**Hand-over note: servo motor for packing machines**

I visited a builder of packing machines that keeps them running under fixed-price service contracts, so it pays for every motor repair. It needs an AC servo motor with low rotor inertia and an absolute encoder, for belt feeds and film indexing. It would take 5,000 a year and aims at €320 each, ex works.

**Performance**
- 2 kW: 6.36 N m continuous at 3,000 rpm, 19.1 N m peak, 4,500 rpm at most.
- Their drive gives three-phase 200 V, 12.4 A continuous and 42 A peak.
- Rotor inertia up to 4 × 10⁻⁴ kg m². It must turn smoothly at a few rpm.
- The shaft's tip takes a belt pull of 686 N and a thrust of 196 N either way. The bearings should last 15,000 h at 3,000 rpm under both.

**Fit (existing machines)**
- Flange 100 mm square, 130 mm across the corners; four holes for M6 on a 115 mm circle; pilot 95 h7, 3 mm high.
- Shaft end 24 h6, 40 mm long, key 8 × 7 × 32, M8 end thread 16 mm deep.
- The motor sits in a well 110 mm wide. It may reach 235 mm behind the mounting face and, without cable plugs, 110 mm above the shaft axis.
- Up to 8.5 kg, since one person lifts it in.
- Existing cables need receptacles MS3102E18-10P (power) and MS3102E20-29P (encoder).
- The drive expects 8,192 pulses and a 15-bit position per turn. A 3.6 V battery in the cabinet keeps the turn count.

**Surroundings and service**
- Machines are hosed down: IP67 with plugs mated. Ambient 0 to 40 °C. RoHS applies.
- Their workshop wants to change the shaft seal and the encoder with hand tools and a drive, leaving the rotor in place.

## Design

**A slim rotor for 6.36 N m**

The rating is 6.36 N m × 314 rad/s = 2.0 kW. The drive's limits ask for at least 6.36/12.4 = 0.51 N m/A continuously and 19.1/42 = 0.45 N m/A at peak.

Inertia sets the rotor's proportions. Torque goes with D²L and inertia with D⁴L. I take magnets 44.2 mm across on a 37 mm steel core, 90 mm long. The core's inertia is 0.76 kg × 18.5²/2 mm² = 1.30 × 10⁻⁴ kg m². The magnets add 0.296 kg × (22.1² + 18.7²)/2 mm² = 1.24 × 10⁻⁴. The rest of the shaft, bearing rings and encoder bring about 1.0 × 10⁻⁴, so the total is near 3.5 × 10⁻⁴. A rotor 60 mm long would save 30 mm, but its diameter must grow by √1.5 for the same torque. Magnets and core then rise to 3.8 × 10⁻⁴ and the total to 4.8 × 10⁻⁴, which is too much.

The stator has nine teeth and the rotor six poles, with one coil on each tooth. A distributed winding would span a pole, 32 mm at mid-slot, where my coils span one 9 mm tooth. Its heads are longer and it has to be pulled in and tied, while a needle winds mine directly. That serves the price.

Each coil has 26 turns of 1.3 mm wire, and three in series make a phase. I estimate 0.59 N m/A cold and 0.54 hot, still to be tested. With 24 turns the hot figure falls to 0.50 and the motor misses its rating. At 4,500 rpm the cold motor generates 0.59/√3 × 471 = 160 V between lines, below the 200 V supply.

Nine teeth and six poles cog every 20 degrees. I use three magnet rings and step the poles by 6.7 degrees from ring to ring, so that the pulls largely cancel. The rings are glued on unmagnetised, bound with 0.2 mm glass tape and then magnetised in one fixture, so none needs clocking. The running gap is (45.6 − 44.6)/2 = 0.5 mm.

**Heat and torque into the frame**

A phase has about 18 m of wire, 0.33 Ω hot. At 12.4 A the copper loses 3 × 12.4² × 0.33 = 150 W, with 9.3 A/mm² in the wire. A hosed-down motor has to lose that through its frame and flange, so the core needs close contact with aluminium.

Aluminium also settles the mass. Frame and both brackets weigh about 1.2 kg in it. The same walls in grey iron would add some 2 kg, and the motor would exceed 8.5 kg.

One deep die-cast housing would save a joint. At 1 degree of draft, though, its 137 mm length leaves 2.4 mm per side to bore away. I saw the frame from a 6063-T6 extrusion instead, which gets its fins, screw bosses and top pad from an inexpensive die. The price aim decides this. Front bracket, rear bracket, encoder cover and terminal box are A380 die castings, machined only at seats, joints and holes.

The core is 180 stamped and bonded sheets, 90.18 mm across, shrunk into a 90 mm bore. At 180 °C the bore grows 90 × 23 × 10⁻⁶ × 160 = 0.33 mm, more than the largest fit of 0.25 mm, so the core drops in. The least fit is 0.11 mm. At 120 °C the frame has outgrown the core by 90 × 11 × 10⁻⁶ × 100 = 0.099 mm, and 0.011 mm is left. That presses with 0.67 MPa and grips with about 2.5 kN at a friction of 0.15, where peak torque pulls with 19.1/0.045 = 424 N. Dowels can't be ruled out until the frame's creep is worked out.

**Belt pull and shaft growth**

The belt pulls 61 mm ahead of the front bearing's middle, and the bearings stand 143.5 mm apart. The front one carries 686 × 204.5/143.5 = 978 N, the rear one 292 N.

The front bearing locates the shaft. The rear one slides, since the aluminium housing outgrows the steel shaft. A wave spring loads it with 230 N cold but about 210 N warm, against the 196 N thrust. Length tolerances must be added up and the spring shimmed before end play is ruled out. With thrust and spring together the front bearing sees 426 N axially, an equivalent load of 0.56 × 978 + 1.8 × 426 = 1,315 N. A 6206 of 20.3 kN then lasts about 20,000 h at 3,000 rpm. A 6205 of about 14 kN would last 6,700 h.

The front bracket also outgrows its bearing, by 62 × 10 × 10⁻⁶ × 100 = 0.06 mm over 100 K. A press fit alone would let go, so a stamped steel retainer clamps the outer ring.

The shaft is C45, turned and ground. Bending at the 24 mm shoulder is 686 N × 40 mm over 1,357 mm³, or 20 MPa before the notch factor, and about the same near the keyway's rounded inner end. Tripled for notches, with peak torque added, it is about 70 MPa, where C45 endures some 250 MPa in rotating bending.

**An encoder that comes off**

A disc straight on the motor shaft would be cheapest. But between front bearing and encoder the housing outgrows the shaft by 156 × 11.5 × 10⁻⁶ × 90 = 0.16 mm, and 8,192 lines at 21 mm radius need an optical gap held near 0.3 mm. So the encoder gets two small bearings of its own in a die-cast base, and is built and aligned on a bench. A 0.3 mm stainless leaf spring keeps the base from turning and follows the growth.

The turned steel hub sits on a 1:10 taper with an M4 centre screw. An M5 screw in the hub's own thread pushes it off again without loading the glass.

**Water, wires and assembly**

O-rings seal the bracket and cover spigots and the power receptacle. Flat gaskets seal the terminal box and the encoder receptacle. An FKM lip seal runs on the shaft at up to 7 m/s. Both receptacles stand on top, because a box on the side would not fit the 110 mm well.

Three 2 mm² leads run from the power receptacle through a silicone grommet to a ring-shaped board that joins the coil ends. Earth has its own screw on the frame. The eleven encoder wires lie in a loop, so the cover can be drawn back to reach their plug.

The wound core goes into the hot frame first, then the front bracket with its bearing. The rotor enters from the rear, through the 46.4 mm bore of the connection board. Circlip and seal follow from the front, then the rear bracket, terminal box, encoder and cover.

For service, the key comes out, then the seal from the front. The encoder needs the cover's four screws, its plug, two spring screws and the centre screw. Direct current from a drive holds the rotor for zeroing, and slots in the leaf spring trim 5 degrees each way.

**Check against the brief**

- Continuous and peak torque within 12.4 A and 42 A: to be tested. I estimate 6.7 N m and, with some saturation, 20.7 N m.
- 4,500 rpm on 200 V: to be tested under load; 160 V generated.
- Inertia: met by calculation, 3.5 of 4 × 10⁻⁴ kg m².
- Smooth running: to be tested.
- Bearing life: met for fatigue, about 20,000 h against 15,000 h at the front bearing, the shorter-lived of the two. Grease life in the hot bearings must be worked out, then tested.
- Flange, pilot, shaft end and receptacles: met as given, pilot 94.965 to 95 mm, shaft end 23.987 to 24 mm.
- Room: met, 100 of 110 mm wide, 212 of 235 mm behind the face, 96 of 110 mm above the axis.
- Mass: met, 7.4 of 8.5 kg.
- Pulses, 15-bit position and battery-kept turn count: provided for; to be tested with the drive.
- IP67, and full load at 40 °C: to be tested.
- RoHS: met on plating, with trivalent passivation only. Suppliers must still declare the other parts, and the hub's leaded steel relies on a time-limited exemption.
- Seal and encoder changed with the rotor in place: met.
- €320: not costed; quotes for 5,000 a year are missing. The extruded frame, die castings, needle-wound coils and unmagnetised rings serve it.

Weak spots still open:
- The smallest shrink fit lets go near 130 °C, and I expect the frame at 105 to 120 °C. The core's outside needs a narrower band than ±0.05 mm.
- The largest fit stresses the cold frame to about 190 MPa, where a weak extrusion sets a little. The narrower band must keep this under the alloy's least yield strength, 170 MPa.
- A failed winding means changing frame and core together. The buyer, who pays for repairs, must be asked.
- There is no temperature sensor, so the drive must judge overload from current. The winding needs a thermistor, if the drive can read one.
- Unplugging the encoder cable loses the turn count. The encoder board needs a back-up capacitor.

**A frame too hot to touch**

The burn is open too: at 105 to 120 °C the frame hurts anyone who touches it, and a rating label alone doesn't say so. A yellow hot-surface triangle, 25 mm a side, is therefore glued to the frame's top pad ahead of the rating label, on the side where the cables are plugged in. The label only warns, so the buyer must be asked for a guard on the machine wherever the well leaves the frame within reach.

design.py (build123d, millimetres) builds the pieces and their assembly, and ends with product, the parts list, where each made piece names the folder of its shop programs. Its other words: bodies: what moves as one, the first standing still; joins: how the copies of a body hold; joints: a tree, each at 0 in the pose drawn; flexible: thin and springy; cables: drawn only; order: each copy with the way it comes from, and how far; show: about six seconds of the product at work; stands: false if it is held, hung or bolted down; mounted: what a wall, door or bench holds; in_place: wound, tied or threaded where it sits; carries: the load of its use; yearly: how many are made in a year; spec: the ratings, loads, sizes and flows of such a product; drives: what moves each axis; tools: tool points with their payload; tolerances: datums, sizes and fits that matter, by piece. Part 1 of 3:

FILE: design.py
"""2 kW low-inertia AC servo motor with a 100 mm flange and an absolute encoder.

Motor coordinates: z runs along the shaft toward its tip, z = 0 is the mounting face, y is up.
"""

import math

from build123d import *


# Stations along the axis
SHAFT_TIP_Z = 45
FRAME_FRONT_Z = -10
FRAME_REAR_Z = -147
REAR_FLANGE_Z = -152
COVER_Z = -172
COVER_FLANGE_Z = -178
FIN_END_Z = -210.5
REAR_END_Z = -212

# Die castings
STOCK = 0.5  # on faces that are machined
DRAFT = 1.5
DEEP_DRAFT = 1
CORE_DRAFT = 3
CAST_R = 2
FLOOR_R = 0.8
FRAME_SIDE_CORES = ((43, 27.7, 8.5), (45.6, 17.6, 4.5), (45.6, -17.2, 4.5))  # x, y and diameter of the holes that core out each side of a bracket, behind the frame's fins
SHORT_CORES = ((46.5, 9, 3.4), (46.5, -9, 3.4))  # the rear bracket's only
COVER_SIDE_CORES = ((37.6, 29.6, 4), (44.6, 20, 6), (45.6, -17.2, 4.5))
FRONT_CORES_L, FRAME_SIDE_CORES_L, SHORT_CORES_L, COVER_SIDE_CORES_L = 5, 10, 7.2, 12

# Threads: tap drill, pitch and clearance hole
THREADS = {3: (2.5, 0.5, 3.4), 4: (3.3, 0.7, 4.5), 5: (4.2, 0.8, 5.5), 8: (6.8, 1.25, 9)}
DRILL_ANGLE = 118

# Spigots with their O-rings
SPIGOT_L = 5.5
BRACKET_PLAY = 0.02  # H7/js6: the brackets' spigots centre the rotor and keep the flange square to the shaft
COVER_PLAY = 0.08  # H8/f7
COAXIAL = 0.025  # zone for a bearing seat's axis about its spigot's, and for the frame's rear register about its front one
FRONT_REGISTER_D = 91
REAR_REGISTER_D = 88  # in the frame's rear end, and in the rear bracket for the cover
REGISTER_L = 6.5
LEAD_IN = 0.5
O_RING_CORD = 1.5
O_GROOVE_W = 2
O_GROOVE_DEPTH = 1.2
O_GROOVE_AT = 1.5  # from the spigot's shoulder

# Front bracket: IEC flange pattern, holes on 115, pilot 95 h7
FLANGE = 100
FLANGE_CORNER_D = 130
FLANGE_CORNER_R = 7
EAR_T = 7
EDGE_BREAK, MOUTH_BREAK = 0.3, 0.2  # round the mounting face, and at the mouths of its holes and counterbores
WAIST = 69  # width of the body's sides, between the corner notches
BODY_D = 97
MOUNT_PCD = 115
MOUNT_HOLE_D = 7
PILOT_D, PILOT_BAND = 94.98, [-0.015, 0.02]
PILOT_H = 3
RIM_D = 89
FACE_Z = 2.2
POCKET_OD = 82
POCKET_ID = 53
POCKET_FLOOR_Z = -3
POCKET_DRAFT = 5
RIB_W = 3.5
RIB_PITCH = 30
SMALL_POCKET_W = 9.5
TIE_PCD = 106
TIE_ANGLE = 57
TIE_BORE_D = 9.5
TIE_SEAT_Z = -5.4
TIE_TAP_L = 13
RETAINER_PCD = 77
RETAINER_ANGLE = 30
RETAINER_BORE_D = 8.5
RETAINER_SEAT_Z = -4
SEALING_RING = (4.2, 7.9, 1)  # DIN 7603 A 4 x 8, under each retainer screw's head
RETAINER_RIB_W = 9.5
RETAINER_LEAD_L, TIE_LEAD_L = 10, 2.5  # cored part of the screw holes
FRONT_HUB_D = 70
FRONT_CORE_D = 85
FRONT_CORE_Z = -5.5
SEAL_OD = 45
SEAL_W = 7
SEAL_Z = 1.5
SEAL_STOP_D = 41

# Bearings (bore, outside, width, outside of the inner ring, ball) and their seats
FRONT_BEARING = (30, 62, 16, 40.3, 9.5)  # 6206
REAR_BEARING = (20, 47, 14, 28.6, 7.9)  # 6204
ENCODER_BEARING = (17, 26, 5, 19.9, 2.4)  # 6803
FRONT_BEARING_Z = -8
REAR_BEARING_Z = -152.5
JOURNAL_FIT = 0.01  # k5
FRONT_SEAT_D = FRONT_BEARING[1] - 0.015  # M7, since aluminium outgrows the ring; the retainer keeps it from creeping
REAR_SEAT_D = REAR_BEARING[1] + 0.02  # H7: the ring slides, and an O-ring in the seat centres it and keeps it from creeping
CREEP_RING_Z = -162.5
BEARING_RELIEF_D = 54
BEARING_RELIEF_L = 1
RETAINER_OD = 86
RETAINER_T = 4
RETAINER_NIP = 0.2  # the bearing stands this far out of its hub, and the screws spring the retainer down onto the ribs
WAVE_OD, WAVE_ID, WAVE_T, WAVES = 46.6, 39.2, 0.9, 4
WAVE_ROOM = 2.5  # its 230 N outweigh the rated thrust of 196 N, so the shaft has no end play
WAVE_PRESS = 0.3  # the spring is 4.2 high when free, and stands only this far into the bearing

# Frame
FRAME_HALF = 49.5
FRAME_FIN_T = 2
FRAME_FIN_PITCH = 6.7
FRAME_FIN_STEPS = (-5, -4, -3, -2, 2)  # fins of one side, in pitches from its middle
BOSS_FROM = 22
FLUTE_R = 0.5
FLUTE_DEPTH = 0.3
FLUTE_PITCH = 1.6
FLUTE_COUNT = 6
PAD_W = 46
PAD_Y = 51.5
PAD_GROOVE_W = 3.5
PAD_GROOVE_Y = 48
EXTRUDED_BORE_D = 86.5
WINDOW_W, WINDOW_L, WINDOW_R, WINDOW_Z = 14, 16, 3.5, -132  # for the phase leads
GROMMET_T, GROMMET_LIP = 1, 1.2
EARTH_X, EARTH_Z = -4.4, -114
LOCK_WASHER_OD, LOCK_WASHER_T, LOCK_WASHER_W = 7.6, 0.9, 1.5  # DIN 127 B, M4
BOX_TAP_L, BOX_TAP_SPARE = 5.7, 1.6  # blind, so that no water follows the screws in; the drill goes this many pitches further
LABEL_W, LABEL_L, LABEL_T, LABEL_Z = 25, 36, 0.2, -56
WARNING_SIDE, WARNING_Z = 25, -20  # hot-surface triangle, since the frame reaches 105 to 120 C

# Rear bracket
REAR_BODY_D = 96
BLOCK_FROM, BLOCK_TO = -21.5, 34  # each flat, measured along its side
HOOD_W = 37
HOOD_Y = 64
WALL = 3.2
REAR_CORE_D = 82.5
REAR_WEB_Z = -156
REAR_HUB_D = 55
REAR_HUB_BORE_D = 36
REAR_HUB_SUNK, REAR_HUB_SUNK_D = 1, 59  # room for the encoder's leaf spring to move
LEAD_CHAMFER = 1.3  # inside the spigot, where the phase leads pass
COVER_TAP_L, COVER_LEAD_L = 11.5, 9

# Encoder cover
CUP_D = 86
CUP_ID = 79
CUP_EDGE_R = 1.5
COVER_FIN_HALF = 49.5
COVER_FIN_T = 2.8
COVER_FIN_PITCH = 8.6
COVER_FIN_COUNT = 5
COVER_RIB_D = 92
COVER_RIB_ANGLES = (32, 42, 52)
PEDESTAL_BLEND_R = 7
SCREEN_AT, SCREEN_BOSS_D, SCREEN_BOSS_H, SCREEN_TAP_L = (-18, 8), 7.5, 7, 6.5  # earth point of the encoder cable's screen
WELL_W = 31.5
WELL_BOSS_R = 3.8
PEDESTAL_TAP_L = 8

# Receptacles to MIL-DTL-5015: centre, thread, flange, hole spacing, back shell, contact
POWER_Z, POWER_THREAD_D, POWER_FLANGE, POWER_HOLES, POWER_BACK_D, POWER_PIN_D = -125, 28.58, 34.9, 27, 25, 2.4  # MS3102E18-10P, 1 1/8-18 UNEF
SIGNAL_Z, SIGNAL_THREAD_D, SIGNAL_FLANGE, SIGNAL_HOLES, SIGNAL_BACK_D, SIGNAL_PIN_D = -191, 31.75, 38.1, 29.4, 27, 1.6  # MS3102E20-29P, 1 1/4-18 UNEF
SHELL_FLANGE_T = 2.5
SHELL_H = 19.5
SHELL_WALL = 1.9
COUPLING_PITCH, COUPLING_DEPTH, COUPLING_TURNS = 25.4 / 18, 0.6, 10  # 18 turns an inch
SHELL_BACK_L = 8
INSERT_Z = 4.5
PIN_TIP_Z = 18
CUP_L = 4  # solder cups
POWER_PIN_RINGS, SIGNAL_PIN_RINGS = ((5, 4),), ((9.2, 12), (4.3, 5))  # radius and count
POWER_KEY_ANGLE, SIGNAL_KEY_ANGLE = 270, 90
GASKET_T = 1
GASKET_SET = 0.8  # thickness when screwed down
GASKET_HOLE_D = 3.2
GASKET_BOSS_R = 4.8

# Terminal box
BOX_W = 38
BOX_H = 22.6
BOX_R = 2.5
BOX_FOOT_W = 42
BOX_FOOT_H = 2.8
BOX_FLARE_R = 1.8
BOX_LID_T = 3.2
BOX_MOUTH_D = 26
BOX_RING_ID = 28  # the O-ring under the receptacle's flange
BOX_RECESS_W, BOX_RECESS_R = 39.6, 3.3  # the gasket's; the rim round it stands on the bare pad, and earths the box
GASKET_PLAY = 0.2

# Shaft end 24 h6 with a DIN 6885 key and an M8 end tap
END_D, END_BAND = 23.99, [-0.003, 0.01]
END_L = 40
KEY_W, KEY_H, KEY_L = 8, 7, 32
KEYWAY_DEPTH = 4
KEY_Z = 26
KEY_ANGLE = 15
END_TAP_L = 16

# The rest of the shaft
SEAL_TRACK_D = 29.9  # 30 h11 to DIN 3760; the front bearing goes over it without touching
CIRCLIP_GROOVE_D, CIRCLIP_GROOVE_W, CIRCLIP_T = 28.6, 1.6, 1.5  # DIN 471, 30 x 1.5
RELIEF_W, RELIEF_DEPTH = 2, 0.3
FRONT_COLLAR_D = 34.6
RING_SEAT_D = 35
RING_SEAT_L = 5
CORE_D = 37
REAR_COLLAR_D = 26
TAIL_D = 12
TAPER_D, TAPER_L, TAPER = 10, 14, 0.1  # the encoder's seat, 1:10
TAPER_Z = -169
TAIL_TAP_L = 10

# Rotor: three magnet rings; once bound, they are magnetised in one fixture with six poles, stepped 6.7 degrees from ring to ring against cogging
MAGNET_ROWS = 3
MAGNET_T = 3.6  # with its glue
MAGNET_PLAY = 0.3  # on the bore, for an elastic glue that takes up the shaft's growth; glass beads of 0.1 in it centre the rings
MAGNET_END_PLAY = 0.2  # on each ring's length, so that the balance rings stop on their shoulders
GLUE_GAP = 0.03
BINDING_T = 0.2
RING_T, RING_PRESS = 4, 0.08  # still tight at 150 C; the binding runs on over both balance rings

# Stator: nine teeth with one coil each
STATOR_Z = -42.5
STATOR_L = 90
STATOR_OD = 90
STATOR_ID = 45.6
SHRINK_FIT = 0.18  # 0.11 at least: the frame, at 105 to 120 C under rated load, grips up to 130 C or more
SHEET_BAND = 0.05  # each way, on the blanked outside
SHEET_T = 0.5
TEETH = 9
TOOTH_W = 9
SLOT_IN, SLOT_OUT = 24.2, 37.8  # along a tooth, from the axis
SLOT_MOUTH = 3
SLOT_R = 0.75
PEG_PCD, PEG_HOLE_D, PEG_L, PEG_ANGLE = 82, 3, 2.5, 30
PEG_PLAY = 0.4  # takes up the moulding's shrinkage; the pegs clock each insulator, and the liners' ends centre it
LINER_T = 0.5  # solid insulation between wire and iron; varnish seals its joints with the end insulators
LINER_PROUD = 1
INSULATOR_OD = 87
INSULATOR_T = 1.5
INSULATOR_WALL = 1.3
INNER_GUARD_W, INNER_GUARD_H = 13, 9
OUTER_GUARD_R = 11
BOARD_POST_W, BOARD_POST_H = 13, 15.5  # the rear insulator's outer guards, which carry the connection board
COPPER_D, ENAMEL = 1.3, 0.025
WIRE_D = COPPER_D + 2 * ENAMEL  # the wire comes enamelled
WIRE_PITCH = 1.4
# Each layer's first and last place along the tooth, and how far its rear bends stand out to clear the crossings below:
# 26 turns, with 2.97 clear between finished coils for a winding needle of 2.4
COIL_LAYERS = ((0, 8, 0), (8, 1, 1.6), (3, 8, 1.6), (8, 6, 3.2))
CONNECTION_OD, CONNECTION_ID, CONNECTION_T = 80.4, 46.4, 1.6
COIL_HOLE_D, COIL_TIP_L, LEAD_HOLE_D = 1.6, 0.9, 2
LEAD_PADS = {"A": (1.1, 37), "B": (-4.5, 37), "C": (5.2, 37)}  # where the leads from the power contacts are soldered in
FIRST_TEETH = {"A": 0, "B": 1, "C": 2}  # U, V, W turn the shaft anticlockwise, seen from its end
LEAD_D, SIGNAL_WIRE_D = 2.4, 1
EARTH_LUG, SCREEN_LUG = (4.3, 8.5, 0.8, 5.6, 3.6, 4.5), (3.2, 6, 0.5, 4.4, 2.4, 4)  # hole, eye, thickness, neck, barrel and its length

# Encoder, with heights counted rearward from the rear bracket's face
# It runs on two bearings of its own and rides on the shaft's taper; a leaf spring keeps it from turning and follows the shaft's growth
BASE_OD, BASE_ID = 61, 57.2
BASE_FLOOR_H, BASE_WALL = 4, 2.2
BASE_HUB_D, BASE_SHOULDER_D = 32, 24
BASE_SEAT_D = ENCODER_BEARING[1] - 0.01  # M6
ENCODER_BEARING_HS = (-2, 4)  # back to back on the shoulder between them
BASE_FOOT_D = 7.5
BASE_BOSS_D = 7.5
BASE_TAP_L = 6.5
POST_PCD, POST_ANGLES, POST_D, POST_TAP_L = 62, (30, 150, 290), 6, 7.5  # uneven, so that the board fits one way only
LEAF_T, LEAF_HALF, LEAF_BORE_D, LEAF_R = 0.3, 25, 35, 0.6
LEAF_SLIT, LEAF_ARM_W, LEAF_ROOT_W = 2, 1.5, 5
LEAF_PCD, LEAF_EAR_HALF, LEAF_EAR_END = 69, 7, 38
LEAF_TRIM = 3  # its slots let the encoder turn 5 degrees each way, to trim the zero
TRACK_R = 21
LAMP_D, LAMP_L, LAMP_PINS, LAMP_HOLE_D = 4.7, 5.3, 2.54, 4.8
LAMP_PAD_W, LAMP_PAD_H = 10, 10.3
LAMP_WIRES_AT = (32, -10)
HUB_D, HUB_STEP_D, HUB_STEP_T, HUB_FLANGE_D = ENCODER_BEARING[0] - 0.02, 19.5, 0.5, 26
HUB_FRONT_H = -2.5
BACK_OFF = 5  # M5 in the hub's nose: the M4 centre screw passes it, and an M5 screw pushes the encoder off the taper
DISC_H, DISC_BORE_D, DISC_D, DISC_T = 11.2, 16, 54, 1.1
DISC_PLAY = 0.3  # the disc is centred by its tracks before the glue sets
OPTICAL_GAP = 0.3  # 8192 lines image at 0.305 in 850 nm light; set from the disc's seat within 0.02, it moves less than 0.01 over 90 K
GRATING_W, GRATING_L, GRATING_T, GRATING_CORNER = 7, 6, 1.1, 1
GRATING_BED = 0.2  # glue under its corners, which takes up what bearing, hub, nest and glass scatter
NEST_PLAY, NEST_R = 0.04, 1.5  # the grating's milled nest, placed from the bearing seat
COUNTER_MAGNET_H, COUNTER_MAGNET = 14, (15, 10, 5)
ARRAY_W, ARRAY_L, ARRAY_T = 10, 8, 1.6
BOARD_H, BOARD_D, BOARD_T, BOARD_BORE_D = 14.5, 69.6, 1.6, 18
BOARD_FLATS = 62  # the driver passes them to the leaf spring's screws
BOARD_HOLE_D = 3.5  # room to slide the array under the grating's windows
SOCKET_PITCH, SOCKET_W, SOCKET_H, PLUG_H = 2, 6, 7, 9
HARNESS_AT, LAMP_SOCKET_AT = (0, 22), (23, 0)
HARNESS_PINS = "CDBAEFRTSGH"  # the receptacle's contacts, in the order of the plug's ways

AXIS_H = FLANGE / 2
CORE_BACK_Z = STATOR_Z - STATOR_L
FRONT_BEARING_BACK_Z = FRONT_BEARING_Z - FRONT_BEARING[2]
FRONT_HUB_Z = FRONT_BEARING_BACK_Z + RETAINER_NIP
REAR_BEARING_BACK_Z = REAR_BEARING_Z - REAR_BEARING[2]
REAR_HUB_Z = REAR_BEARING_Z - 1  # 3 clear of the coils' soldered ends
REAR_FLOOR_Z = REAR_BEARING_BACK_Z - WAVE_ROOM
CONNECTION_Z = CORE_BACK_Z - BOARD_POST_H
COIL_TIP_Z = CONNECTION_Z - CONNECTION_T - COIL_TIP_L
SCREEN_Z = REAR_END_Z + WALL + SCREEN_BOSS_H
POWER_Y = PAD_Y + BOX_H
SIGNAL_Y = HOOD_Y + GASKET_SET


def polar(radius, angle):
    return radius * math.cos(math.radians(angle)), radius * math.sin(math.radians(angle))


def rotated(point, angle):
    cos, sin = polar(1, angle)
    return point[0] * cos - point[1] * sin, point[0] * sin + point[1] * cos


def circle_of(pcd, count, start):
    return [polar(pcd / 2, start + 360 * k / count) for k in range(count)]


def square_of(span, x=0, y=0):
    return [(x + i * span / 2, y + j * span / 2) for i, j in ((-1, -1), (1, -1), (1, 1), (-1, 1))]


def lean(height, angle):
    return abs(height) * math.tan(math.radians(angle))


MOUNT_HOLES = circle_of(MOUNT_PCD, 4, 45)
TIE_HOLES = circle_of(TIE_PCD, 4, TIE_ANGLE)
COVER_HOLES = circle_of(TIE_PCD, 4, 90 - TIE_ANGLE)
RETAINER_HOLES = circle_of(RETAINER_PCD, 3, RETAINER_ANGLE)


def turned(profile):
    """The solid of revolution about z of a closed (radius, z) outline."""
    with BuildPart() as solid:
        with BuildSketch(Plane.XZ):
            with BuildLine():
                Polyline(*profile, close=True)
            make_face()
        revolve(axis=Axis.Z)
    return solid.part


def drafted(outline, start, end, angle, end_r=0):
    """A prism from z = start to z = end that narrows by the draft angle; end_r rounds its far end."""
    with BuildPart() as prism:
        pull = (0, 0, math.copysign(1, end - start))
        extrude(Pos(0, 0, start) * outline, amount=abs(end - start), dir=pull)
        draft([face for face in prism.faces() if abs(face.normal_at().Z) < 0.5], Plane((0, 0, start), z_dir=pull), angle)
        if end_r:
            fillet(prism.faces().sort_by(Axis((0, 0, 0), pull))[-1].edges(), end_r)
    return prism.part


def drill_depth(size, tap_length, spare=3):
    return tap_length + spare * THREADS[size][1]


def tapped_hole(size, length, spare=3):
    """A blind tapped hole from z = 0 downward, with its drill's point."""
    core, depth = THREADS[size][0] / 2, drill_depth(size, length, spare)
    return turned([(0, 0), (size / 2, 0), (size / 2, -length), (core, -length), (core, -depth), (0, -depth - lean(core, 90 - DRILL_ANGLE / 2))])


def cored_counterbore(bore_d, depth, hole_d, lead):
    """A stepped core pin from z = 0 downward, which leaves stock for the counterbore and the drill."""
    bore_r, hole_r = (bore_d - STOCK) / 2, (hole_d - STOCK) / 2
    return turned([(0, 0), (bore_r, 0), (bore_r - lean(depth, 2 * CORE_DRAFT), -depth), (hole_r, -depth), (hole_r - lean(lead, CORE_DRAFT), -depth - lead), (0, -depth - lead)])


def core_pins(pins, start, end):
    """Drafted round pins from z = start to z = end, the same on all four sides."""
    with BuildPart() as cores:
        for x, y, d in pins:
            pin = turned([(0, start), (d / 2, start), (d / 2 - lean(end - start, CORE_DRAFT), end), (0, end)])
            with Locations(*[rotated((x, y), 90 * side) for side in range(4)]):
                add(pin)
    return cores.part


def spigot_profile(register_d, shoulder_z, way, play=BRACKET_PLAY):
    """A spigot's outside from its tip to its shoulder, with lead-in and O-ring groove; way is +1 if it points to +z."""
    r, floor = (register_d - play) / 2, register_d / 2 - O_GROOVE_DEPTH
    steps = [(r - LEAD_IN, SPIGOT_L), (r, SPIGOT_L - LEAD_IN), (r, O_GROOVE_AT + O_GROOVE_W), (floor, O_GROOVE_AT + O_GROOVE_W), (floor, O_GROOVE_AT), (r, O_GROOVE_AT), (r, 0)]
    return [(radius, shoulder_z + way * z) for radius, z in steps]


def spigot_cut(register_d, shoulder_z, way, play=BRACKET_PLAY):
    """What the lathe takes off a spigot and off the face round it."""
    profile = spigot_profile(register_d, shoulder_z, way, play)
    beyond = shoulder_z + way * (SPIGOT_L + 2 * STOCK)
    return turned([(profile[0][0] - LEAD_IN * 2, beyond), *profile[1:], (FLANGE, shoulder_z), (FLANGE, beyond)])


def cross_outline(across):
    """The body's envelope: a square whose corners are notched for the mounting screws."""
    with BuildSketch() as outline:
        Rectangle(across, WAIST)
        Rectangle(WAIST, across)
        fillet(outline.vertices(), CAST_R - STOCK)
    return outline.sketch


def pinwheel_outline(hood):
    """The outline of the rear bracket's body and of the cover's flange."""
    with BuildSketch() as outline:
        Circle(REAR_BODY_D / 2)
        with PolarLocations(0, 4):
            with Locations((FLANGE / 4, (BLOCK_FROM + BLOCK_TO) / 2)):
                Rectangle(FLANGE / 2, BLOCK_TO - BLOCK_FROM)
        if hood:
            Rectangle(HOOD_W, hood, align=(Align.CENTER, Align.MIN))
        fillet(outline.vertices(), CAST_R - STOCK)
    return outline.sketch


def well_outline(hole_span, boss_r=WELL_BOSS_R):
    """The wiring room under a receptacle, with a boss in each corner."""
    with BuildSketch() as outline:
        Rectangle(WELL_W, WELL_W)
        for x, y in square_of(hole_span):
            with Locations((x + math.copysign(boss_r, x), y + math.copysign(boss_r, y))):
                RectangleRounded(4 * boss_r, 4 * boss_r, boss_r - 1, mode=Mode.SUBTRACT)
        fillet([v for v in outline.vertices() if max(abs(v.X), abs(v.Y)) > WELL_W / 2 - 0.01], CAST_R - STOCK)
    return outline.sketch


def front_pockets():
    """One of the three groups of four pockets between radial ribs."""
    with BuildSketch() as group:
        Circle(POCKET_OD / 2)
        Circle(POCKET_ID / 2, mode=Mode.SUBTRACT)
        edge = RIB_W / 2 + SMALL_POCKET_W
        apex = -edge / math.sin(math.radians(RIB_PITCH))
        x, y = polar(FLANGE, RIB_PITCH)
        Polygon((apex, 0), (apex + x, -y), (apex + x, y), align=None, mode=Mode.INTERSECT)
        with PolarLocations(FLANGE / 4, 3, -RIB_PITCH, 2 * RIB_PITCH, endpoint=True):
            Rectangle(FLANGE / 2, RIB_W, mode=Mode.SUBTRACT)
        fillet(group.vertices(), CAST_R)
    return group.sketch


FRONT_BORE = [  # from the hub's end to the seal's stop
    (FRONT_SEAT_D / 2 + LEAD_IN, FRONT_HUB_Z), (FRONT_SEAT_D / 2, FRONT_HUB_Z + LEAD_IN),
    (FRONT_SEAT_D / 2, FRONT_BEARING_Z), (BEARING_RELIEF_D / 2, FRONT_BEARING_Z),
    (BEARING_RELIEF_D / 2, FRONT_BEARING_Z + BEARING_RELIEF_L), (SEAL_STOP_D / 2, FRONT_BEARING_Z + BEARING_RELIEF_L), (SEAL_STOP_D / 2, SEAL_Z - SEAL_W)]
SEAL_BORE = [  # from the pilot's rim to the seal's stop
    (RIM_D / 2, PILOT_H), (RIM_D / 2 - (PILOT_H - FACE_Z), FACE_Z), (SEAL_OD / 2 + LEAD_IN, FACE_Z), (SEAL_OD / 2, FACE_Z - LEAD_IN),
    (SEAL_OD / 2, SEAL_Z - SEAL_W), (SEAL_STOP_D / 2, SEAL_Z - SEAL_W)]
PILOT = [(PILOT_D / 2 - LEAD_IN, PILOT_H), (PILOT_D / 2, PILOT_H - LEAD_IN), (PILOT_D / 2, 0)]
FRONT_WAIST_Z = SEAL_Z - SEAL_W + STOCK  # where the two die halves meet in the bore


def front_bracket_casting():
    spigot_r, spigot_z = FRONT_REGISTER_D / 2 + STOCK, FRAME_FRONT_Z - SPIGOT_L
    hub_z, face_z = FRONT_HUB_Z - STOCK, FACE_Z + STOCK
    with BuildPart() as casting:
        with BuildSketch(mode=Mode.PRIVATE) as flange:
            Rectangle(FLANGE, FLANGE)
            Circle(FLANGE_CORNER_D / 2, mode=Mode.INTERSECT)
            fillet(flange.vertices(), FLANGE_CORNER_R)
        add(drafted(flange.sketch, STOCK, -EAR_T, DRAFT))
        add(drafted(cross_outline(FLANGE - 2 * lean(EAR_T + STOCK, DRAFT)), -EAR_T, FRAME_FRONT_Z - STOCK, DRAFT))
        # pilot and spigot
        add(turned([(0, face_z), (RIM_D / 2 - 2 * STOCK, face_z), (RIM_D / 2, PILOT_H + STOCK), (PILOT_D / 2 + STOCK, PILOT_H + STOCK), (PILOT_D / 2 + STOCK + lean(PILOT_H, CORE_DRAFT), STOCK),
                    (spigot_r + lean(SPIGOT_L, CORE_DRAFT), STOCK), (spigot_r + lean(SPIGOT_L, CORE_DRAFT), FRAME_FRONT_Z - STOCK), (spigot_r, spigot_z), (0, spigot_z)]))
        # the back is cored out, and the bearing hub stands in it on three ribs
        with BuildSketch(Plane.XY.offset(spigot_z)):
            Circle(FRONT_CORE_D / 2)
        extrude(amount=FRONT_CORE_Z - spigot_z, taper=CORE_DRAFT, mode=Mode.SUBTRACT)
        with BuildSketch(mode=Mode.PRIVATE) as hub:
            Circle(FRONT_HUB_D / 2 + STOCK)
            with PolarLocations(RETAINER_OD / 4 + STOCK / 2, 3, RETAINER_ANGLE):
                Rectangle(RETAINER_OD / 2 + STOCK, RETAINER_RIB_W)
            fillet(hub.vertices(), CAST_R - STOCK)
        add(drafted(hub.sketch, FRONT_CORE_Z, hub_z, 2 * DEEP_DRAFT))
        seat_r, seal_r, stop_r = FRONT_BEARING[1] / 2 - STOCK, SEAL_OD / 2 - STOCK, SEAL_STOP_D / 2 - STOCK
        relief_z, relief_r = FRONT_BEARING_Z + BEARING_RELIEF_L - STOCK, BEARING_RELIEF_D / 2 - STOCK
        add(turned([(0, face_z), (seal_r, face_z), (seal_r - lean(SEAL_W, CORE_DRAFT), FRONT_WAIST_Z), (stop_r - STOCK / 2, FRONT_WAIST_Z), (stop_r, relief_z),
                    (relief_r - STOCK, relief_z), (relief_r, FRONT_BEARING_Z - STOCK), (seat_r - lean(FRONT_BEARING[2], 2 * DEEP_DRAFT), FRONT_BEARING_Z - STOCK), (seat_r, hub_z), (0, hub_z)]), mode=Mode.SUBTRACT)
        for pocket in front_pockets().faces():
            with PolarLocations(0, 3, RETAINER_ANGLE + 60):
                add(drafted(pocket, face_z, POCKET_FLOOR_Z, POCKET_DRAFT, FLOOR_R), mode=Mode.SUBTRACT)
        with Locations(*[(x, y, face_z) for x, y in RETAINER_HOLES]):
            add(cored_counterbore(RETAINER_BORE_D, FACE_Z - RETAINER_SEAT_Z, THREADS[4][2], RETAINER_LEAD_L), mode=Mode.SUBTRACT)
        with Locations(*[(x, y, STOCK) for x, y in TIE_HOLES]):
            add(cored_counterbore(TIE_BORE_D, -TIE_SEAT_Z, THREADS[5][2], TIE_LEAD_L), mode=Mode.SUBTRACT)
        add(core_pins(FRAME_SIDE_CORES, FRAME_FRONT_Z - STOCK, FRAME_FRONT_Z - STOCK + FRONT_CORES_L), mode=Mode.SUBTRACT)
    return casting.part


def make_front_bracket():
    top = PILOT_H + 2 * STOCK
    with BuildPart() as bracket:
        add(front_bracket_casting())
        # turned: mounting face, pilot, seal bore, bearing seat, hub's end and spigot
        below = FRONT_HUB_Z - 2 * STOCK
        add(turned([(0, top), (FLANGE, top), (FLANGE, 0), *PILOT[::-1], *SEAL_BORE, *FRONT_BORE[-2::-1], (FLANGE, FRONT_HUB_Z), (FLANGE, below), (0, below)]), mode=Mode.SUBTRACT)
        add(spigot_cut(FRONT_REGISTER_D, FRAME_FRONT_Z, -1), mode=Mode.SUBTRACT)
        with Locations(*MOUNT_HOLES):
            Hole(MOUNT_HOLE_D / 2)
        with Locations(*TIE_HOLES):
            CounterBoreHole(THREADS[5][2] / 2, TIE_BORE_D / 2, -TIE_SEAT_Z)
        with Locations(*[(x, y, FACE_Z) for x, y in RETAINER_HOLES]):
            CounterBoreHole(THREADS[4][2] / 2, RETAINER_BORE_D / 2, FACE_Z - RETAINER_SEAT_Z)
        # the edges that a fitter's hand meets are broken
        chamfer(bracket.faces().filter_by(Plane.XY).filter_by_position(Axis.Z, -EDGE_BREAK, EDGE_BREAK)[0].outer_wire().edges(), EDGE_BREAK)
        circles = bracket.edges().filter_by(GeomType.CIRCLE).filter_by_position(Axis.Z, -EDGE_BREAK, PILOT_H)
        chamfer([edge for edge in circles if round(2 * edge.radius, 2) in (MOUNT_HOLE_D, TIE_BORE_D, RETAINER_BORE_D)], MOUTH_BREAK)
    return bracket.part


def frame_section():
    """The extruded profile: a tube with five fins and a fluted screw boss on each side, and a pad on top."""
    with BuildSketch() as side:
        with Locations(*[(k * FRAME_FIN_PITCH, 0) for k in FRAME_FIN_STEPS]):
            Rectangle(FRAME_FIN_T, FRAME_HALF, align=(Align.CENTER, Align.MIN))
        with Locations((BOSS_FROM, 0)):
            Rectangle(WAIST / 2 - BOSS_FROM, FRAME_HALF, align=(Align.MIN, Align.MIN))
    with BuildSketch() as flutes:
        sunk = FLUTE_R - FLUTE_DEPTH
        with Locations(*[(WAIST / 2 - (k + 1.4) * FLUTE_PITCH, FRAME_HALF + sunk) for k in range(FLUTE_COUNT)]):
            Circle(FLUTE_R)
        with Locations(*[(WAIST / 2 + sunk, FRAME_HALF - (k + 1.4) * FLUTE_PITCH) for k in range(FLUTE_COUNT + 2)]):
            Circle(FLUTE_R)
    with BuildSketch() as section:
        Circle(BODY_D / 2)
        with PolarLocations(0, 4):
            add(side.sketch)
        Rectangle(PAD_W, PAD_Y, align=(Align.CENTER, Align.MIN))
        with Locations((PAD_W / 2, PAD_GROOVE_Y)):
            Rectangle(PAD_GROOVE_W, PAD_Y, align=(Align.MIN, Align.MIN), mode=Mode.SUBTRACT)
        fillet([v for v in section.vertices() if math.hypot(v.X, v.Y) > BODY_D / 2 + STOCK], 0.3 * FRAME_FIN_T)
        fillet([v for v in section.vertices() if abs(math.hypot(v.X, v.Y) - BODY_D / 2) < 0.01 and min(abs(v.X), abs(v.Y)) < WAIST / 2 - 1 and min(abs(v.X), abs(v.Y)) > 1], 0.4 * FRAME_FIN_T)
        with PolarLocations(0, 4):
            add(flutes.sketch, mode=Mode.SUBTRACT)
        Circle(EXTRUDED_BORE_D / 2, mode=Mode.SUBTRACT)
    return section.sketch


FRAME_BORE = [
    (FRONT_REGISTER_D / 2 + LEAD_IN, FRAME_FRONT_Z), (FRONT_REGISTER_D / 2, FRAME_FRONT_Z - 2 * LEAD_IN), (FRONT_REGISTER_D / 2, FRAME_FRONT_Z - REGISTER_L),
    (STATOR_OD / 2, FRAME_FRONT_Z - REGISTER_L - 2 * LEAD_IN), (STATOR_OD / 2, CORE_BACK_Z), (REAR_REGISTER_D / 2, CORE_BACK_Z),
    (REAR_REGISTER_D / 2, FRAME_REAR_Z + 2 * LEAD_IN), (REAR_REGISTER_D / 2 + LEAD_IN, FRAME_REAR_Z)]
BOX_HOLES = square_of(POWER_HOLES, 0, POWER_Z)  # x and z
PEDESTAL_HOLES = square_of(SIGNAL_HOLES, 0, SIGNAL_Z)


def upright(x, y, z):
    """A place whose z axis points up, along the motor's y."""
    return Location((x, y, z), (-90, 0, 0))


def make_frame():
    with BuildPart() as frame:
        extrude(Plane.XY.offset(FRAME_FRONT_Z) * frame_section(), amount=FRAME_REAR_Z - FRAME_FRONT_Z)
        add(turned([(0, FRAME_FRONT_Z), *FRAME_BORE, (0, FRAME_REAR_Z)]), mode=Mode.SUBTRACT)
        with Locations(*[(x, y, FRAME_FRONT_Z) for x, y in TIE_HOLES], *[Location((x, y, FRAME_REAR_Z), (180, 0, 0)) for x, y in TIE_HOLES]):
            add(tapped_hole(5, TIE_TAP_L), mode=Mode.SUBTRACT)
        # under the terminal box: lead window, M4 earth screw and M3 box screws
        with BuildSketch(upright(0, PAD_Y, WINDOW_Z)):
            RectangleRounded(WINDOW_W, WINDOW_L, WINDOW_R)
        with BuildSketch(upright(EARTH_X, PAD_Y, EARTH_Z)):
            Circle(4 / 2)
        extrude(amount=-PAD_Y / 2, mode=Mode.SUBTRACT)
        with Locations(*[upright(x, PAD_Y, z) for x, z in BOX_HOLES]):
            add(tapped_hole(3, BOX_TAP_L, BOX_TAP_SPARE), mode=Mode.SUBTRACT)
    return frame.part


REAR_BORE = [  # from the hub's front end through to the encoder's side
    (REAR_SEAT_D / 2 + LEAD_IN, REAR_HUB_Z), (REAR_SEAT_D / 2, REAR_HUB_Z - LEAD_IN), (REAR_SEAT_D / 2, REAR_FLOOR_Z), (REAR_HUB_BORE_D / 2, REAR_FLOOR_Z), (REAR_HUB_BORE_D / 2, COVER_Z)]
CREEP_GROOVE_R = REAR_BEARING[1] / 2 + O_GROOVE_DEPTH
COVER_REGISTER = [(REAR_REGISTER_D / 2 + LEAD_IN, COVER_Z), (REAR_REGISTER_D / 2, COVER_Z + 2 * LEAD_IN), (REAR_REGISTER_D / 2, COVER_Z + REGISTER_L)]
BASE_HOLES, BASE_FEET = circle_of(LEAF_PCD, 2, 0), circle_of(LEAF_PCD, 2, 90)  # where the leaf spring is screwed to the bracket, and to the encoder


def rear_bracket_casting():
    face_z, back_z, spigot_z = FRAME_REAR_Z + STOCK, COVER_Z - STOCK, FRAME_REAR_Z + SPIGOT_L
    spigot_r, web_back_z = REAR_REGISTER_D / 2 + STOCK, REAR_WEB_Z - WALL
    with BuildPart() as casting:
        add(drafted(cross_outline(FLANGE), REAR_FLANGE_Z, face_z, DRAFT))
        add(drafted(pinwheel_outline(HOOD_Y), REAR_FLANGE_Z, back_z, DEEP_DRAFT))
        add(turned([(0, face_z), (spigot_r + lean(SPIGOT_L, CORE_DRAFT), face_z), (spigot_r, spigot_z), (0, spigot_z)]))
        # room for the coil ends and their leads, round the bearing hub
        hub_r, hub_z, seat_r, bore_r = REAR_HUB_D / 2, REAR_HUB_Z + STOCK, REAR_BEARING[1] / 2 - STOCK, REAR_HUB_BORE_D / 2 - STOCK
        with BuildPart(mode=Mode.SUBTRACT) as room:
            add(turned([(0, spigot_z), (REAR_CORE_D / 2 + LEAD_CHAMFER, spigot_z), (REAR_CORE_D / 2, spigot_z - LEAD_CHAMFER),
                        (REAR_CORE_D / 2 - lean(spigot_z - REAR_WEB_Z, 2 * DEEP_DRAFT), REAR_WEB_Z), (hub_r + STOCK, REAR_WEB_Z), (hub_r, hub_z), (0, hub_z)]))
            fillet(room.faces().sort_by(Axis.Z)[0].edges(), FLOOR_R)
        # room on the encoder's side, with two bosses for its leaf spring
        with BuildSketch(Plane.XY.offset(back_z)):
            Circle(REAR_REGISTER_D / 2 - STOCK)
        extrude(amount=web_back_z - back_z, taper=CORE_DRAFT, mode=Mode.SUBTRACT)
        with BuildSketch(mode=Mode.PRIVATE) as hub:
            Circle(hub_r + STOCK)
            SlotCenterToCenter(LEAF_PCD, BASE_BOSS_D)
            fillet([v for v in hub.vertices() if abs(v.X) < hub_r + 2 * STOCK], CAST_R)
        add(drafted(hub.sketch, web_back_z, back_z, CORE_DRAFT))
        sunk_z = COVER_Z + REAR_HUB_SUNK
        add(turned([(0, sunk_z), (REAR_HUB_SUNK_D / 2, sunk_z), (REAR_HUB_SUNK_D / 2 + STOCK, back_z), (0, back_z)]), mode=Mode.SUBTRACT)
        add(turned([(0, hub_z), (seat_r, hub_z), (seat_r - lean(hub_z - REAR_FLOOR_Z, 2 * DEEP_DRAFT), REAR_FLOOR_Z + STOCK),
                    (bore_r, REAR_FLOOR_Z + STOCK), (bore_r - STOCK / 2, back_z), (0, back_z)]), mode=Mode.SUBTRACT)
        # the hood is hollow
        with BuildSketch(Plane.XY.offset(back_z)):
            with Locations((0, (REAR_REGISTER_D / 2 + HOOD_Y) / 2)):
                RectangleRounded(HOOD_W - 2 * WALL, HOOD_Y - REAR_REGISTER_D / 2 - 2 * WALL, CAST_R + STOCK)
        extrude(amount=REAR_FLANGE_Z - WALL - back_z, taper=CORE_DRAFT, mode=Mode.SUBTRACT)
        add(core_pins(FRAME_SIDE_CORES, face_z, face_z - FRAME_SIDE_CORES_L), mode=Mode.SUBTRACT)
        add(core_pins(SHORT_CORES, face_z, face_z - SHORT_CORES_L), mode=Mode.SUBTRACT)
        add(core_pins(COVER_SIDE_CORES, back_z, back_z + COVER_SIDE_CORES_L), mode=Mode.SUBTRACT)
        add(core_pins([(*COVER_HOLES[0], THREADS[4][0] - STOCK / 2)], back_z, back_z + COVER_LEAD_L), mode=Mode.SUBTRACT)
    return casting.part


def make_rear_bracket():
    below, above = COVER_Z - 2 * STOCK, REAR_HUB_Z + 2 * STOCK
    with BuildPart() as bracket:
        add(rear_bracket_casting())
        # turned: spigot, bearing seat, rear face and the cover's register
        add(spigot_cut(REAR_REGISTER_D, FRAME_REAR_Z, 1), mode=Mode.SUBTRACT)
        add(turned([(0, above), (REAR_HUB_D / 2 + 2 * STOCK, above), (REAR_HUB_D / 2 + 2 * STOCK, REAR_HUB_Z), *REAR_BORE, (REAR_CORE_D / 2, COVER_Z),
                    (REAR_CORE_D / 2, COVER_Z + REGISTER_L), *COVER_REGISTER[::-1], (FLANGE, COVER_Z), (FLANGE, below), (0, below)]), mode=Mode.SUBTRACT)
        with Locations((0, 0, CREEP_RING_Z)):
            Cylinder(CREEP_GROOVE_R, O_GROOVE_W, mode=Mode.SUBTRACT)
        with BuildSketch(Plane.XY.offset(FRAME_REAR_Z)):
            with Locations(*TIE_HOLES):
                Circle(THREADS[5][2] / 2)
        extrude(amount=REAR_FLANGE_Z - FRAME_REAR_Z, mode=Mode.SUBTRACT)
        with Locations(*[Location((x, y, COVER_Z), (180, 0, 0)) for x, y in COVER_HOLES]):
            add(tapped_hole(4, COVER_TAP_L), mode=Mode.SUBTRACT)
        with Locations(*[Location((x, y, COVER_Z), (180, 0, 0)) for x, y in BASE_HOLES]):
            add(tapped_hole(3, BASE_TAP_L), mode=Mode.SUBTRACT)
    return bracket.part


def cover_fins():
    """The cup's outline: five long fins on each side and three short ribs on each diagonal."""
    with BuildSketch() as outline:
        Circle(CUP_D / 2)
        with GridLocations(0, COVER_FIN_PITCH, 1, COVER_FIN_COUNT):
            Rectangle(2 * COVER_FIN_HALF, COVER_FIN_T)
        with GridLocations(COVER_FIN_PITCH, 0, COVER_FIN_COUNT, 1):
            Rectangle(COVER_FIN_T, COVER_FIN_HALF, align=(Align.CENTER, Align.MAX))
        for angle in COVER_RIB_ANGLES:
            Rectangle(COVER_RIB_D, COVER_FIN_T, rotation=angle)
            Rectangle(COVER_RIB_D, COVER_FIN_T, rotation=-angle)
        fillet(outline.vertices(), 0.4 * COVER_FIN_T)
    return outline.sketch


def cover_room():
    """The inside of the cup"""
    floor_z, mouth_z = REAR_END_Z + WALL, COVER_Z + SPIGOT_L
    with BuildPart() as room:
        add(turned([(0, mouth_z), (CUP_ID / 2 + STOCK, mouth_z), (CUP_ID / 2 + STOCK - lean(mouth_z - floor_z, DRAFT), floor_z), (0, floor_z)]))
        fillet(room.edges().group_by(Axis.Z)[0], CAST_R)
    return room.part


def cover_well():
    """The wiring room in the pedestal, which a slide forms"""
    with BuildPart() as well:
        with Locations(upright(0, 0, SIGNAL_Z)):
            add(drafted(well_outline(SIGNAL_HOLES), HOOD_Y + 2 * STOCK, CUP_ID / 2 - WELL_BOSS_R - CAST_R, DRAFT))
    return well.part


def encoder_cover_casting():
    face_z, spigot_z, spigot_r = COVER_Z + STOCK, COVER_Z + SPIGOT_L, REAR_REGISTER_D / 2 + STOCK
    with BuildPart() as casting:
        add(drafted(pinwheel_outline(None), face_z, COVER_FLANGE_Z, DRAFT))
        add(drafted(cover_fins(), COVER_FLANGE_Z, FIN_END_Z, DEEP_DRAFT))
        end_r = CUP_D / 2 - lean(FIN_END_Z - COVER_FLANGE_Z, DEEP_DRAFT) - STOCK
        add(turned([(0, FIN_END_Z), (end_r, FIN_END_Z), (end_r - CUP_EDGE_R, REAR_END_Z), (0, REAR_END_Z)]))
        with BuildSketch(mode=Mode.PRIVATE) as pedestal:
            Circle(CUP_D / 2 - STOCK / 2)
            Rectangle(HOOD_W + 2 * STOCK, HOOD_Y + 2 * STOCK, align=(Align.CENTER, Align.MIN))
            fillet([v for v in pedestal.vertices() if 0 < v.Y < HOOD_Y], PEDESTAL_BLEND_R)
            fillet([v for v in pedestal.vertices() if v.Y > HOOD_Y], CAST_R - STOCK)
        add(drafted(pedestal.sketch, face_z, FIN_END_Z, DEEP_DRAFT))
        add(turned([(0, face_z), (spigot_r + lean(SPIGOT_L, CORE_DRAFT), face_z), (spigot_r, spigot_z), (0, spigot_z)]))
        add(cover_room(), mode=Mode.SUBTRACT)
        add(cover_well(), mode=Mode.SUBTRACT)
        with Locations(SCREEN_AT):
            add(turned([(0, REAR_END_Z + WALL), (SCREEN_BOSS_D / 2, REAR_END_Z + WALL), (SCREEN_BOSS_D / 2 - lean(SCREEN_BOSS_H, CORE_DRAFT), SCREEN_Z), (0, SCREEN_Z)]))
    return casting.part


def make_encoder_cover():
    with BuildPart() as cover:
        add(encoder_cover_casting())
        add(spigot_cut(REAR_REGISTER_D, COVER_Z, 1, COVER_PLAY), mode=Mode.SUBTRACT)
        split(bisect_by=Plane(upright(0, HOOD_Y, 0)), keep=Keep.BOTTOM)
        with BuildSketch(Plane.XY.offset(COVER_Z)):
            with Locations(*COVER_HOLES):
                Circle(THREADS[4][2] / 2)
        extrude(amount=COVER_FLANGE_Z - COVER_Z, mode=Mode.SUBTRACT)
        with Locations(*[upright(x, HOOD_Y, z) for x, z in PEDESTAL_HOLES]):
            add(tapped_hole(3, PEDESTAL_TAP_L), mode=Mode.SUBTRACT)
        with Locations((*SCREEN_AT, SCREEN_Z)):
            add(tapped_hole(3, SCREEN_TAP_L, BOX_TAP_SPARE), mode=Mode.SUBTRACT)
    return cover.part


def terminal_box_casting():
    top_z, lid_z = BOX_H + STOCK, BOX_H - BOX_LID_T
    with BuildPart() as casting:
        with BuildSketch(Plane.XY.offset(-STOCK)):
            RectangleRounded(BOX_FOOT_W + 2 * STOCK, BOX_FOOT_W + 2 * STOCK, BOX_R + CAST_R + STOCK)
        extrude(amount=BOX_FOOT_H + STOCK, taper=CORE_DRAFT)
        with BuildSketch(Plane.XY.offset(BOX_FOOT_H)):
            RectangleRounded(BOX_W + STOCK, BOX_W + STOCK, BOX_R)
        extrude(amount=top_z - BOX_FOOT_H, taper=DEEP_DRAFT)
        ledge = casting.faces().filter_by(Plane.XY).sort_by(Axis.Z)[1]
        fillet(ledge.inner_wires()[0].edges(), BOX_FLARE_R)
        add(drafted(well_outline(POWER_HOLES), -STOCK, lid_z, DRAFT, FLOOR_R - 0.2), mode=Mode.SUBTRACT)
        add(turned([(0, lid_z), (BOX_MOUTH_D / 2 + STOCK / 2, lid_z), (BOX_MOUTH_D / 2, top_z), (0, top_z)]), mode=Mode.SUBTRACT)
    return casting.part


def make_terminal_box():
    with BuildPart() as box:
        add(terminal_box_casting())
        split(bisect_by=Plane.XY, keep=Keep.TOP)
        split(bisect_by=Plane.XY.offset(BOX_H), keep=Keep.BOTTOM)
        with BuildSketch():
            RectangleRounded(BOX_RECESS_W, BOX_RECESS_W, BOX_RECESS_R)
        extrude(amount=GASKET_SET, mode=Mode.SUBTRACT)
        with BuildSketch(Plane.XY.offset(BOX_H)):
            Circle(BOX_RING_ID / 2 + O_GROOVE_W)
            Circle(BOX_RING_ID / 2, mode=Mode.SUBTRACT)
        extrude(amount=-O_GROOVE_DEPTH, mode=Mode.SUBTRACT)
        with Locations(*square_of(POWER_HOLES)):
            Hole(THREADS[3][2] / 2)
    return box.part


def lettered(rings, key_angle):
    """An insert's contacts, lettered clockwise from the key."""
    return dict(zip("ABCDEFGHJKLMNPRST", [polar(radius, key_angle - (k + 0.5) * 360 / count) for radius, count in rings for k in range(count)]))


POWER_PINS, SIGNAL_PINS = lettered(POWER_PIN_RINGS, POWER_KEY_ANGLE), lettered(SIGNAL_PIN_RINGS, SIGNAL_KEY_ANGLE)


def receptacle(thread_d, flange, hole_span, back_d, pin_d, pins, key_angle):
    """A box-mounting shell with its insert; z = 0 is the flange's underside."""
    r, inner, top = thread_d / 2, thread_d / 2 - SHELL_WALL, SHELL_FLANGE_T + SHELL_H
    with BuildPart() as shell:
        with BuildSketch():
            RectangleRounded(flange, flange, (flange - hole_span) / 3)
            with Locations(*square_of(hole_span)):
                Circle(THREADS[3][2] / 2 - 0.1, mode=Mode.SUBTRACT)
        extrude(amount=SHELL_FLANGE_T)
        crests = [top - 1 - k * COUPLING_PITCH for k in range(COUPLING_TURNS, 0, -1)]
        thread = [(r - depth, z + share * COUPLING_PITCH) for z in crests for depth, share in ((0, 0.15), (COUPLING_DEPTH, 0.5), (0, 0.85))]
        add(turned([(0, -SHELL_BACK_L), (back_d / 2, -SHELL_BACK_L), (back_d / 2, 0), (r, 0), *thread, (r, top - 1), (r - 1, top), (inner, top), (inner, INSERT_Z), (0, INSERT_Z)]))
        with Locations((*polar(inner, key_angle), INSERT_Z)):  # the key that polarises the plug
            Box(2.2, 2.4, top - INSERT_Z - 2, align=(Align.CENTER, Align.CENTER, Align.MIN))
        with Locations(*pins.values()):
            Hole(pin_d / 2)
    return shell.part


def contact(pin_d):
    """A round-nosed pin with its solder cup."""
    with BuildPart() as pin:
        with BuildSketch(Plane.XY.offset(-SHELL_BACK_L)):
            Circle(pin_d / 2)
        extrude(amount=SHELL_BACK_L + PIN_TIP_Z)
        fillet(pin.edges().sort_by(Axis.Z)[-1], 0.45 * pin_d)
        with Locations((0, 0, -SHELL_BACK_L)):
            Cylinder(0.7 * pin_d, CUP_L, align=(Align.CENTER, Align.CENTER, Align.MAX))
    return pin.part


def make_power_receptacle():
    return receptacle(POWER_THREAD_D, POWER_FLANGE, POWER_HOLES, POWER_BACK_D, POWER_PIN_D, POWER_PINS, POWER_KEY_ANGLE)


def make_encoder_receptacle():
    return receptacle(SIGNAL_THREAD_D, SIGNAL_FLANGE, SIGNAL_HOLES, SIGNAL_BACK_D, SIGNAL_PIN_D, SIGNAL_PINS, SIGNAL_KEY_ANGLE)


def make_power_contact():
    return contact(POWER_PIN_D)

def make_encoder_contact():
    return contact(SIGNAL_PIN_D)


def make_rating_label():
    with BuildPart() as label:
        with BuildSketch():
            RectangleRounded(LABEL_W, LABEL_L, 1)
        extrude(amount=LABEL_T)
    return label.part


def make_warning_label():
    with BuildPart() as label:
        with BuildSketch() as triangle:
            Polygon(*circle_of(2 * WARNING_SIDE / math.sqrt(3), 3, 90), align=None)
            fillet(triangle.vertices(), 1)
        extrude(amount=LABEL_T)
    return label.part


def make_key():
    with BuildPart() as key:
        with BuildSketch():
            SlotOverall(KEY_L, KEY_W)
        extrude(amount=KEY_H)
        chamfer(key.faces().sort_by(Axis.Z)[0].edges() + key.faces().sort_by(Axis.Z)[-1].edges(), 0.3)
    return key.part


TAIL_END_Z = TAPER_Z - TAPER_L
FRONT_JOURNAL_D = FRONT_BEARING[0] + JOURNAL_FIT
REAR_JOURNAL_D = REAR_BEARING[0] + JOURNAL_FIT
SHOULDER_Z = SHAFT_TIP_Z - END_L


def shaft_profile(stock=0.0):
    """From the tip to the tail; stock is what the ground diameters keep for the grinder."""
    end, track, front, seat, core, rear, taper = (d / 2 + stock for d in (END_D, SEAL_TRACK_D, FRONT_JOURNAL_D, RING_SEAT_D, CORE_D, REAR_JOURNAL_D, TAPER_D))
    c = LEAD_IN
    return [
        (END_D / 2 - 2 * c, SHAFT_TIP_Z), (end, SHAFT_TIP_Z - 2 * c - stock), (end, SHOULDER_Z), (SEAL_TRACK_D / 2 - 2 * c, SHOULDER_Z), (track, SHOULDER_Z - 3 * c),
        (track, SEAL_Z - SEAL_W), (front, FRONT_BEARING_Z + CIRCLIP_GROOVE_W),
        (front, FRONT_BEARING_BACK_Z), (FRONT_COLLAR_D / 2, FRONT_BEARING_BACK_Z), (FRONT_COLLAR_D / 2, STATOR_Z + RING_SEAT_L + c), (seat, STATOR_Z + RING_SEAT_L), (seat, STATOR_Z), (core, STATOR_Z),
        (core, CORE_BACK_Z), (seat, CORE_BACK_Z), (seat, CORE_BACK_Z - RING_SEAT_L + c), (seat - c, CORE_BACK_Z - RING_SEAT_L), (REAR_COLLAR_D / 2, CORE_BACK_Z - RING_SEAT_L),
        (REAR_COLLAR_D / 2, REAR_BEARING_Z), (rear, REAR_BEARING_Z), (rear, REAR_BEARING_BACK_Z - c), (rear - c, REAR_BEARING_BACK_Z - 2 * c), (TAIL_D / 2, REAR_BEARING_BACK_Z - 2 * c),
        (TAIL_D / 2, TAPER_Z + 1), (taper, TAPER_Z), (taper - (TAPER_L - c) * TAPER / 2, TAIL_END_Z + c), (taper - (TAPER_L - c) * TAPER / 2 - c, TAIL_END_Z)]


SHAFT_GROOVES = [  # diameter, front flank and width: the circlip's groove and the grinding reliefs
    (CIRCLIP_GROOVE_D, FRONT_BEARING_Z + CIRCLIP_GROOVE_W, CIRCLIP_GROOVE_W),
    (FRONT_BEARING[0] - 2 * RELIEF_DEPTH, FRONT_BEARING_BACK_Z + RELIEF_W, RELIEF_W),
    (REAR_BEARING[0] - 2 * RELIEF_DEPTH, REAR_BEARING_Z, RELIEF_W)]
END_FILLET = 1
END_CENTRE_D, TAIL_CENTRE_D = 10, 5  # 60 degree centres, DIN 332 D


def make_shaft():
    with BuildPart() as shaft:
        with BuildSketch(Plane.XZ) as section:
            with BuildLine():
                Polyline((0, SHAFT_TIP_Z), *shaft_profile(), (0, TAIL_END_Z), close=True)
            make_face()
            fillet([v for v in section.vertices() if abs(v.X - END_D / 2) < 0.01 and abs(v.Y - SHOULDER_Z) < 0.01], END_FILLET)
            for d, z, width in SHAFT_GROOVES:
                with Locations((d / 2, z)):
                    Rectangle(RELIEF_W, width, align=(Align.MIN, Align.MAX), mode=Mode.SUBTRACT)
        revolve(axis=Axis.Z)
        for place, size, length, centre in ((Pos(0, 0, SHAFT_TIP_Z), 8, END_TAP_L, END_CENTRE_D), (Location((0, 0, TAIL_END_Z), (180, 0, 0)), 4, TAIL_TAP_L, TAIL_CENTRE_D)):
            with Locations(place):
                add(tapped_hole(size, length), mode=Mode.SUBTRACT)
                add(turned([(0, 0), (centre / 2, 0), (0, -lean(centre / 2, 60))]), mode=Mode.SUBTRACT)
        with BuildSketch(upright(0, END_D / 2 - KEYWAY_DEPTH, KEY_Z)):
            SlotOverall(KEY_L, KEY_W, rotation=90)
        extrude(amount=KEY_H, mode=Mode.SUBTRACT)
    return shaft.part


def ring(bore, outside, width, edge=0.0):
    with BuildPart() as part:
        with BuildSketch():
            Circle(outside / 2)
            Circle(bore / 2, mode=Mode.SUBTRACT)
        extrude(amount=width)
        if edge:
            chamfer(part.edges().filter_by(GeomType.CIRCLE), edge)
    return part.part


MAGNET_PITCH = STATOR_L / MAGNET_ROWS
MAGNET_OD = CORE_D + 2 * MAGNET_T


def make_balance_ring():
    return ring(RING_SEAT_D - RING_PRESS, MAGNET_OD, RING_T, 0.3)


def make_magnet():
    return ring(CORE_D + MAGNET_PLAY, MAGNET_OD, MAGNET_PITCH - MAGNET_END_PLAY, 0.3)


def make_magnet_binding():
    return ring(MAGNET_OD + 2 * GLUE_GAP, MAGNET_OD + 2 * BINDING_T, STATOR_L + 2 * RING_T)


def bearing_inner(bore, outside, width, land, ball, edge=0.6):
    with BuildPart() as inner:
        add(turned([(bore / 2 + edge, 0), (land / 2, 0), (land / 2, width), (bore / 2 + edge, width), (bore / 2, width - edge), (bore / 2, edge)]))
        with Locations((0, 0, width / 2)):  # raceway
            Torus((bore + outside) / 4, ball / 2 + 0.05, mode=Mode.SUBTRACT)
    return inner.part


def bearing_outer(bore, outside, width, land, ball, edge=0.6):
    """The outer ring with its row of balls and both seals."""
    lip, seal, r = land / 2 + 0.1, (outside + bore - land) / 2, outside / 2
    with BuildPart() as outer:
        add(turned([(lip, 0.5), (seal, 0.5), (seal, 0), (r - edge, 0), (r, edge), (r, width - edge), (r - edge, width), (seal, width), (seal, width - 0.5), (lip, width - 0.5)]))
        with Locations((0, 0, width / 2)):
            Torus((bore + outside) / 4, ball / 2)
    return outer.part


def make_front_bearing_inner():
    return bearing_inner(*FRONT_BEARING)


def make_front_bearing_outer():
    return bearing_outer(*FRONT_BEARING)


def make_rear_bearing_inner():
    return bearing_inner(*REAR_BEARING)


def make_rear_bearing_outer():
    return bearing_outer(*REAR_BEARING)


def make_encoder_bearing_inner():
    return bearing_inner(*ENCODER_BEARING, edge=0.3)


def make_encoder_bearing_outer():
    return bearing_outer(*ENCODER_BEARING, edge=0.3)


def make_bearing_retainer():
    with BuildPart() as retainer:
        with BuildSketch():
            Circle(RETAINER_OD / 2)
            Circle(BEARING_RELIEF_D / 2, mode=Mode.SUBTRACT)
        extrude(amount=RETAINER_T)
        with Locations(*RETAINER_HOLES):
            Hole(4 / 2)  # M4
    return retainer.part


def make_circlip():
    inner, lug, back, lug_w, gap, eye = CIRCLIP_GROOVE_D / 2, 5, 3.5, 4, 4.2, 2
    across = (gap + lug_w) / 2
    with BuildPart() as clip:
        with BuildSketch() as flat:
            with Locations((0, 0.2 * back)):
                Circle(inner + 0.8 * back)
            with Locations((-across, -0.6 * inner), (across, -0.6 * inner)):
                Rectangle(lug_w, inner + lug, align=(Align.CENTER, Align.MAX))
            Circle(inner + lug, mode=Mode.INTERSECT)
            Circle(inner, mode=Mode.SUBTRACT)
            Rectangle(gap, inner + 2 * lug, align=(Align.CENTER, Align.MAX), mode=Mode.SUBTRACT)
            fillet(flat.vertices(), 0.15 * back)
            down = math.sqrt((inner + lug - eye) ** 2 - across**2)
            with Locations((-across, -down), (across, -down)):
                Circle(eye / 2, mode=Mode.SUBTRACT)
        extrude(amount=CIRCLIP_T)
    return clip.part


def make_wave_spring():
    def wave(radius):
        rise = (WAVE_ROOM + WAVE_PRESS - WAVE_T) / 2
        return Edge.make_spline([(*polar(radius, angle), rise + polar(rise, WAVES * angle)[0]) for angle in range(0, 360, 9)], periodic=True)

    with BuildPart() as spring:
        extrude(Face.make_surface_from_curves(wave(WAVE_ID / 2), wave(WAVE_OD / 2)), amount=WAVE_T, dir=(0, 0, 1))
    return spring.part


def make_sealing_ring():
    return ring(*SEALING_RING)
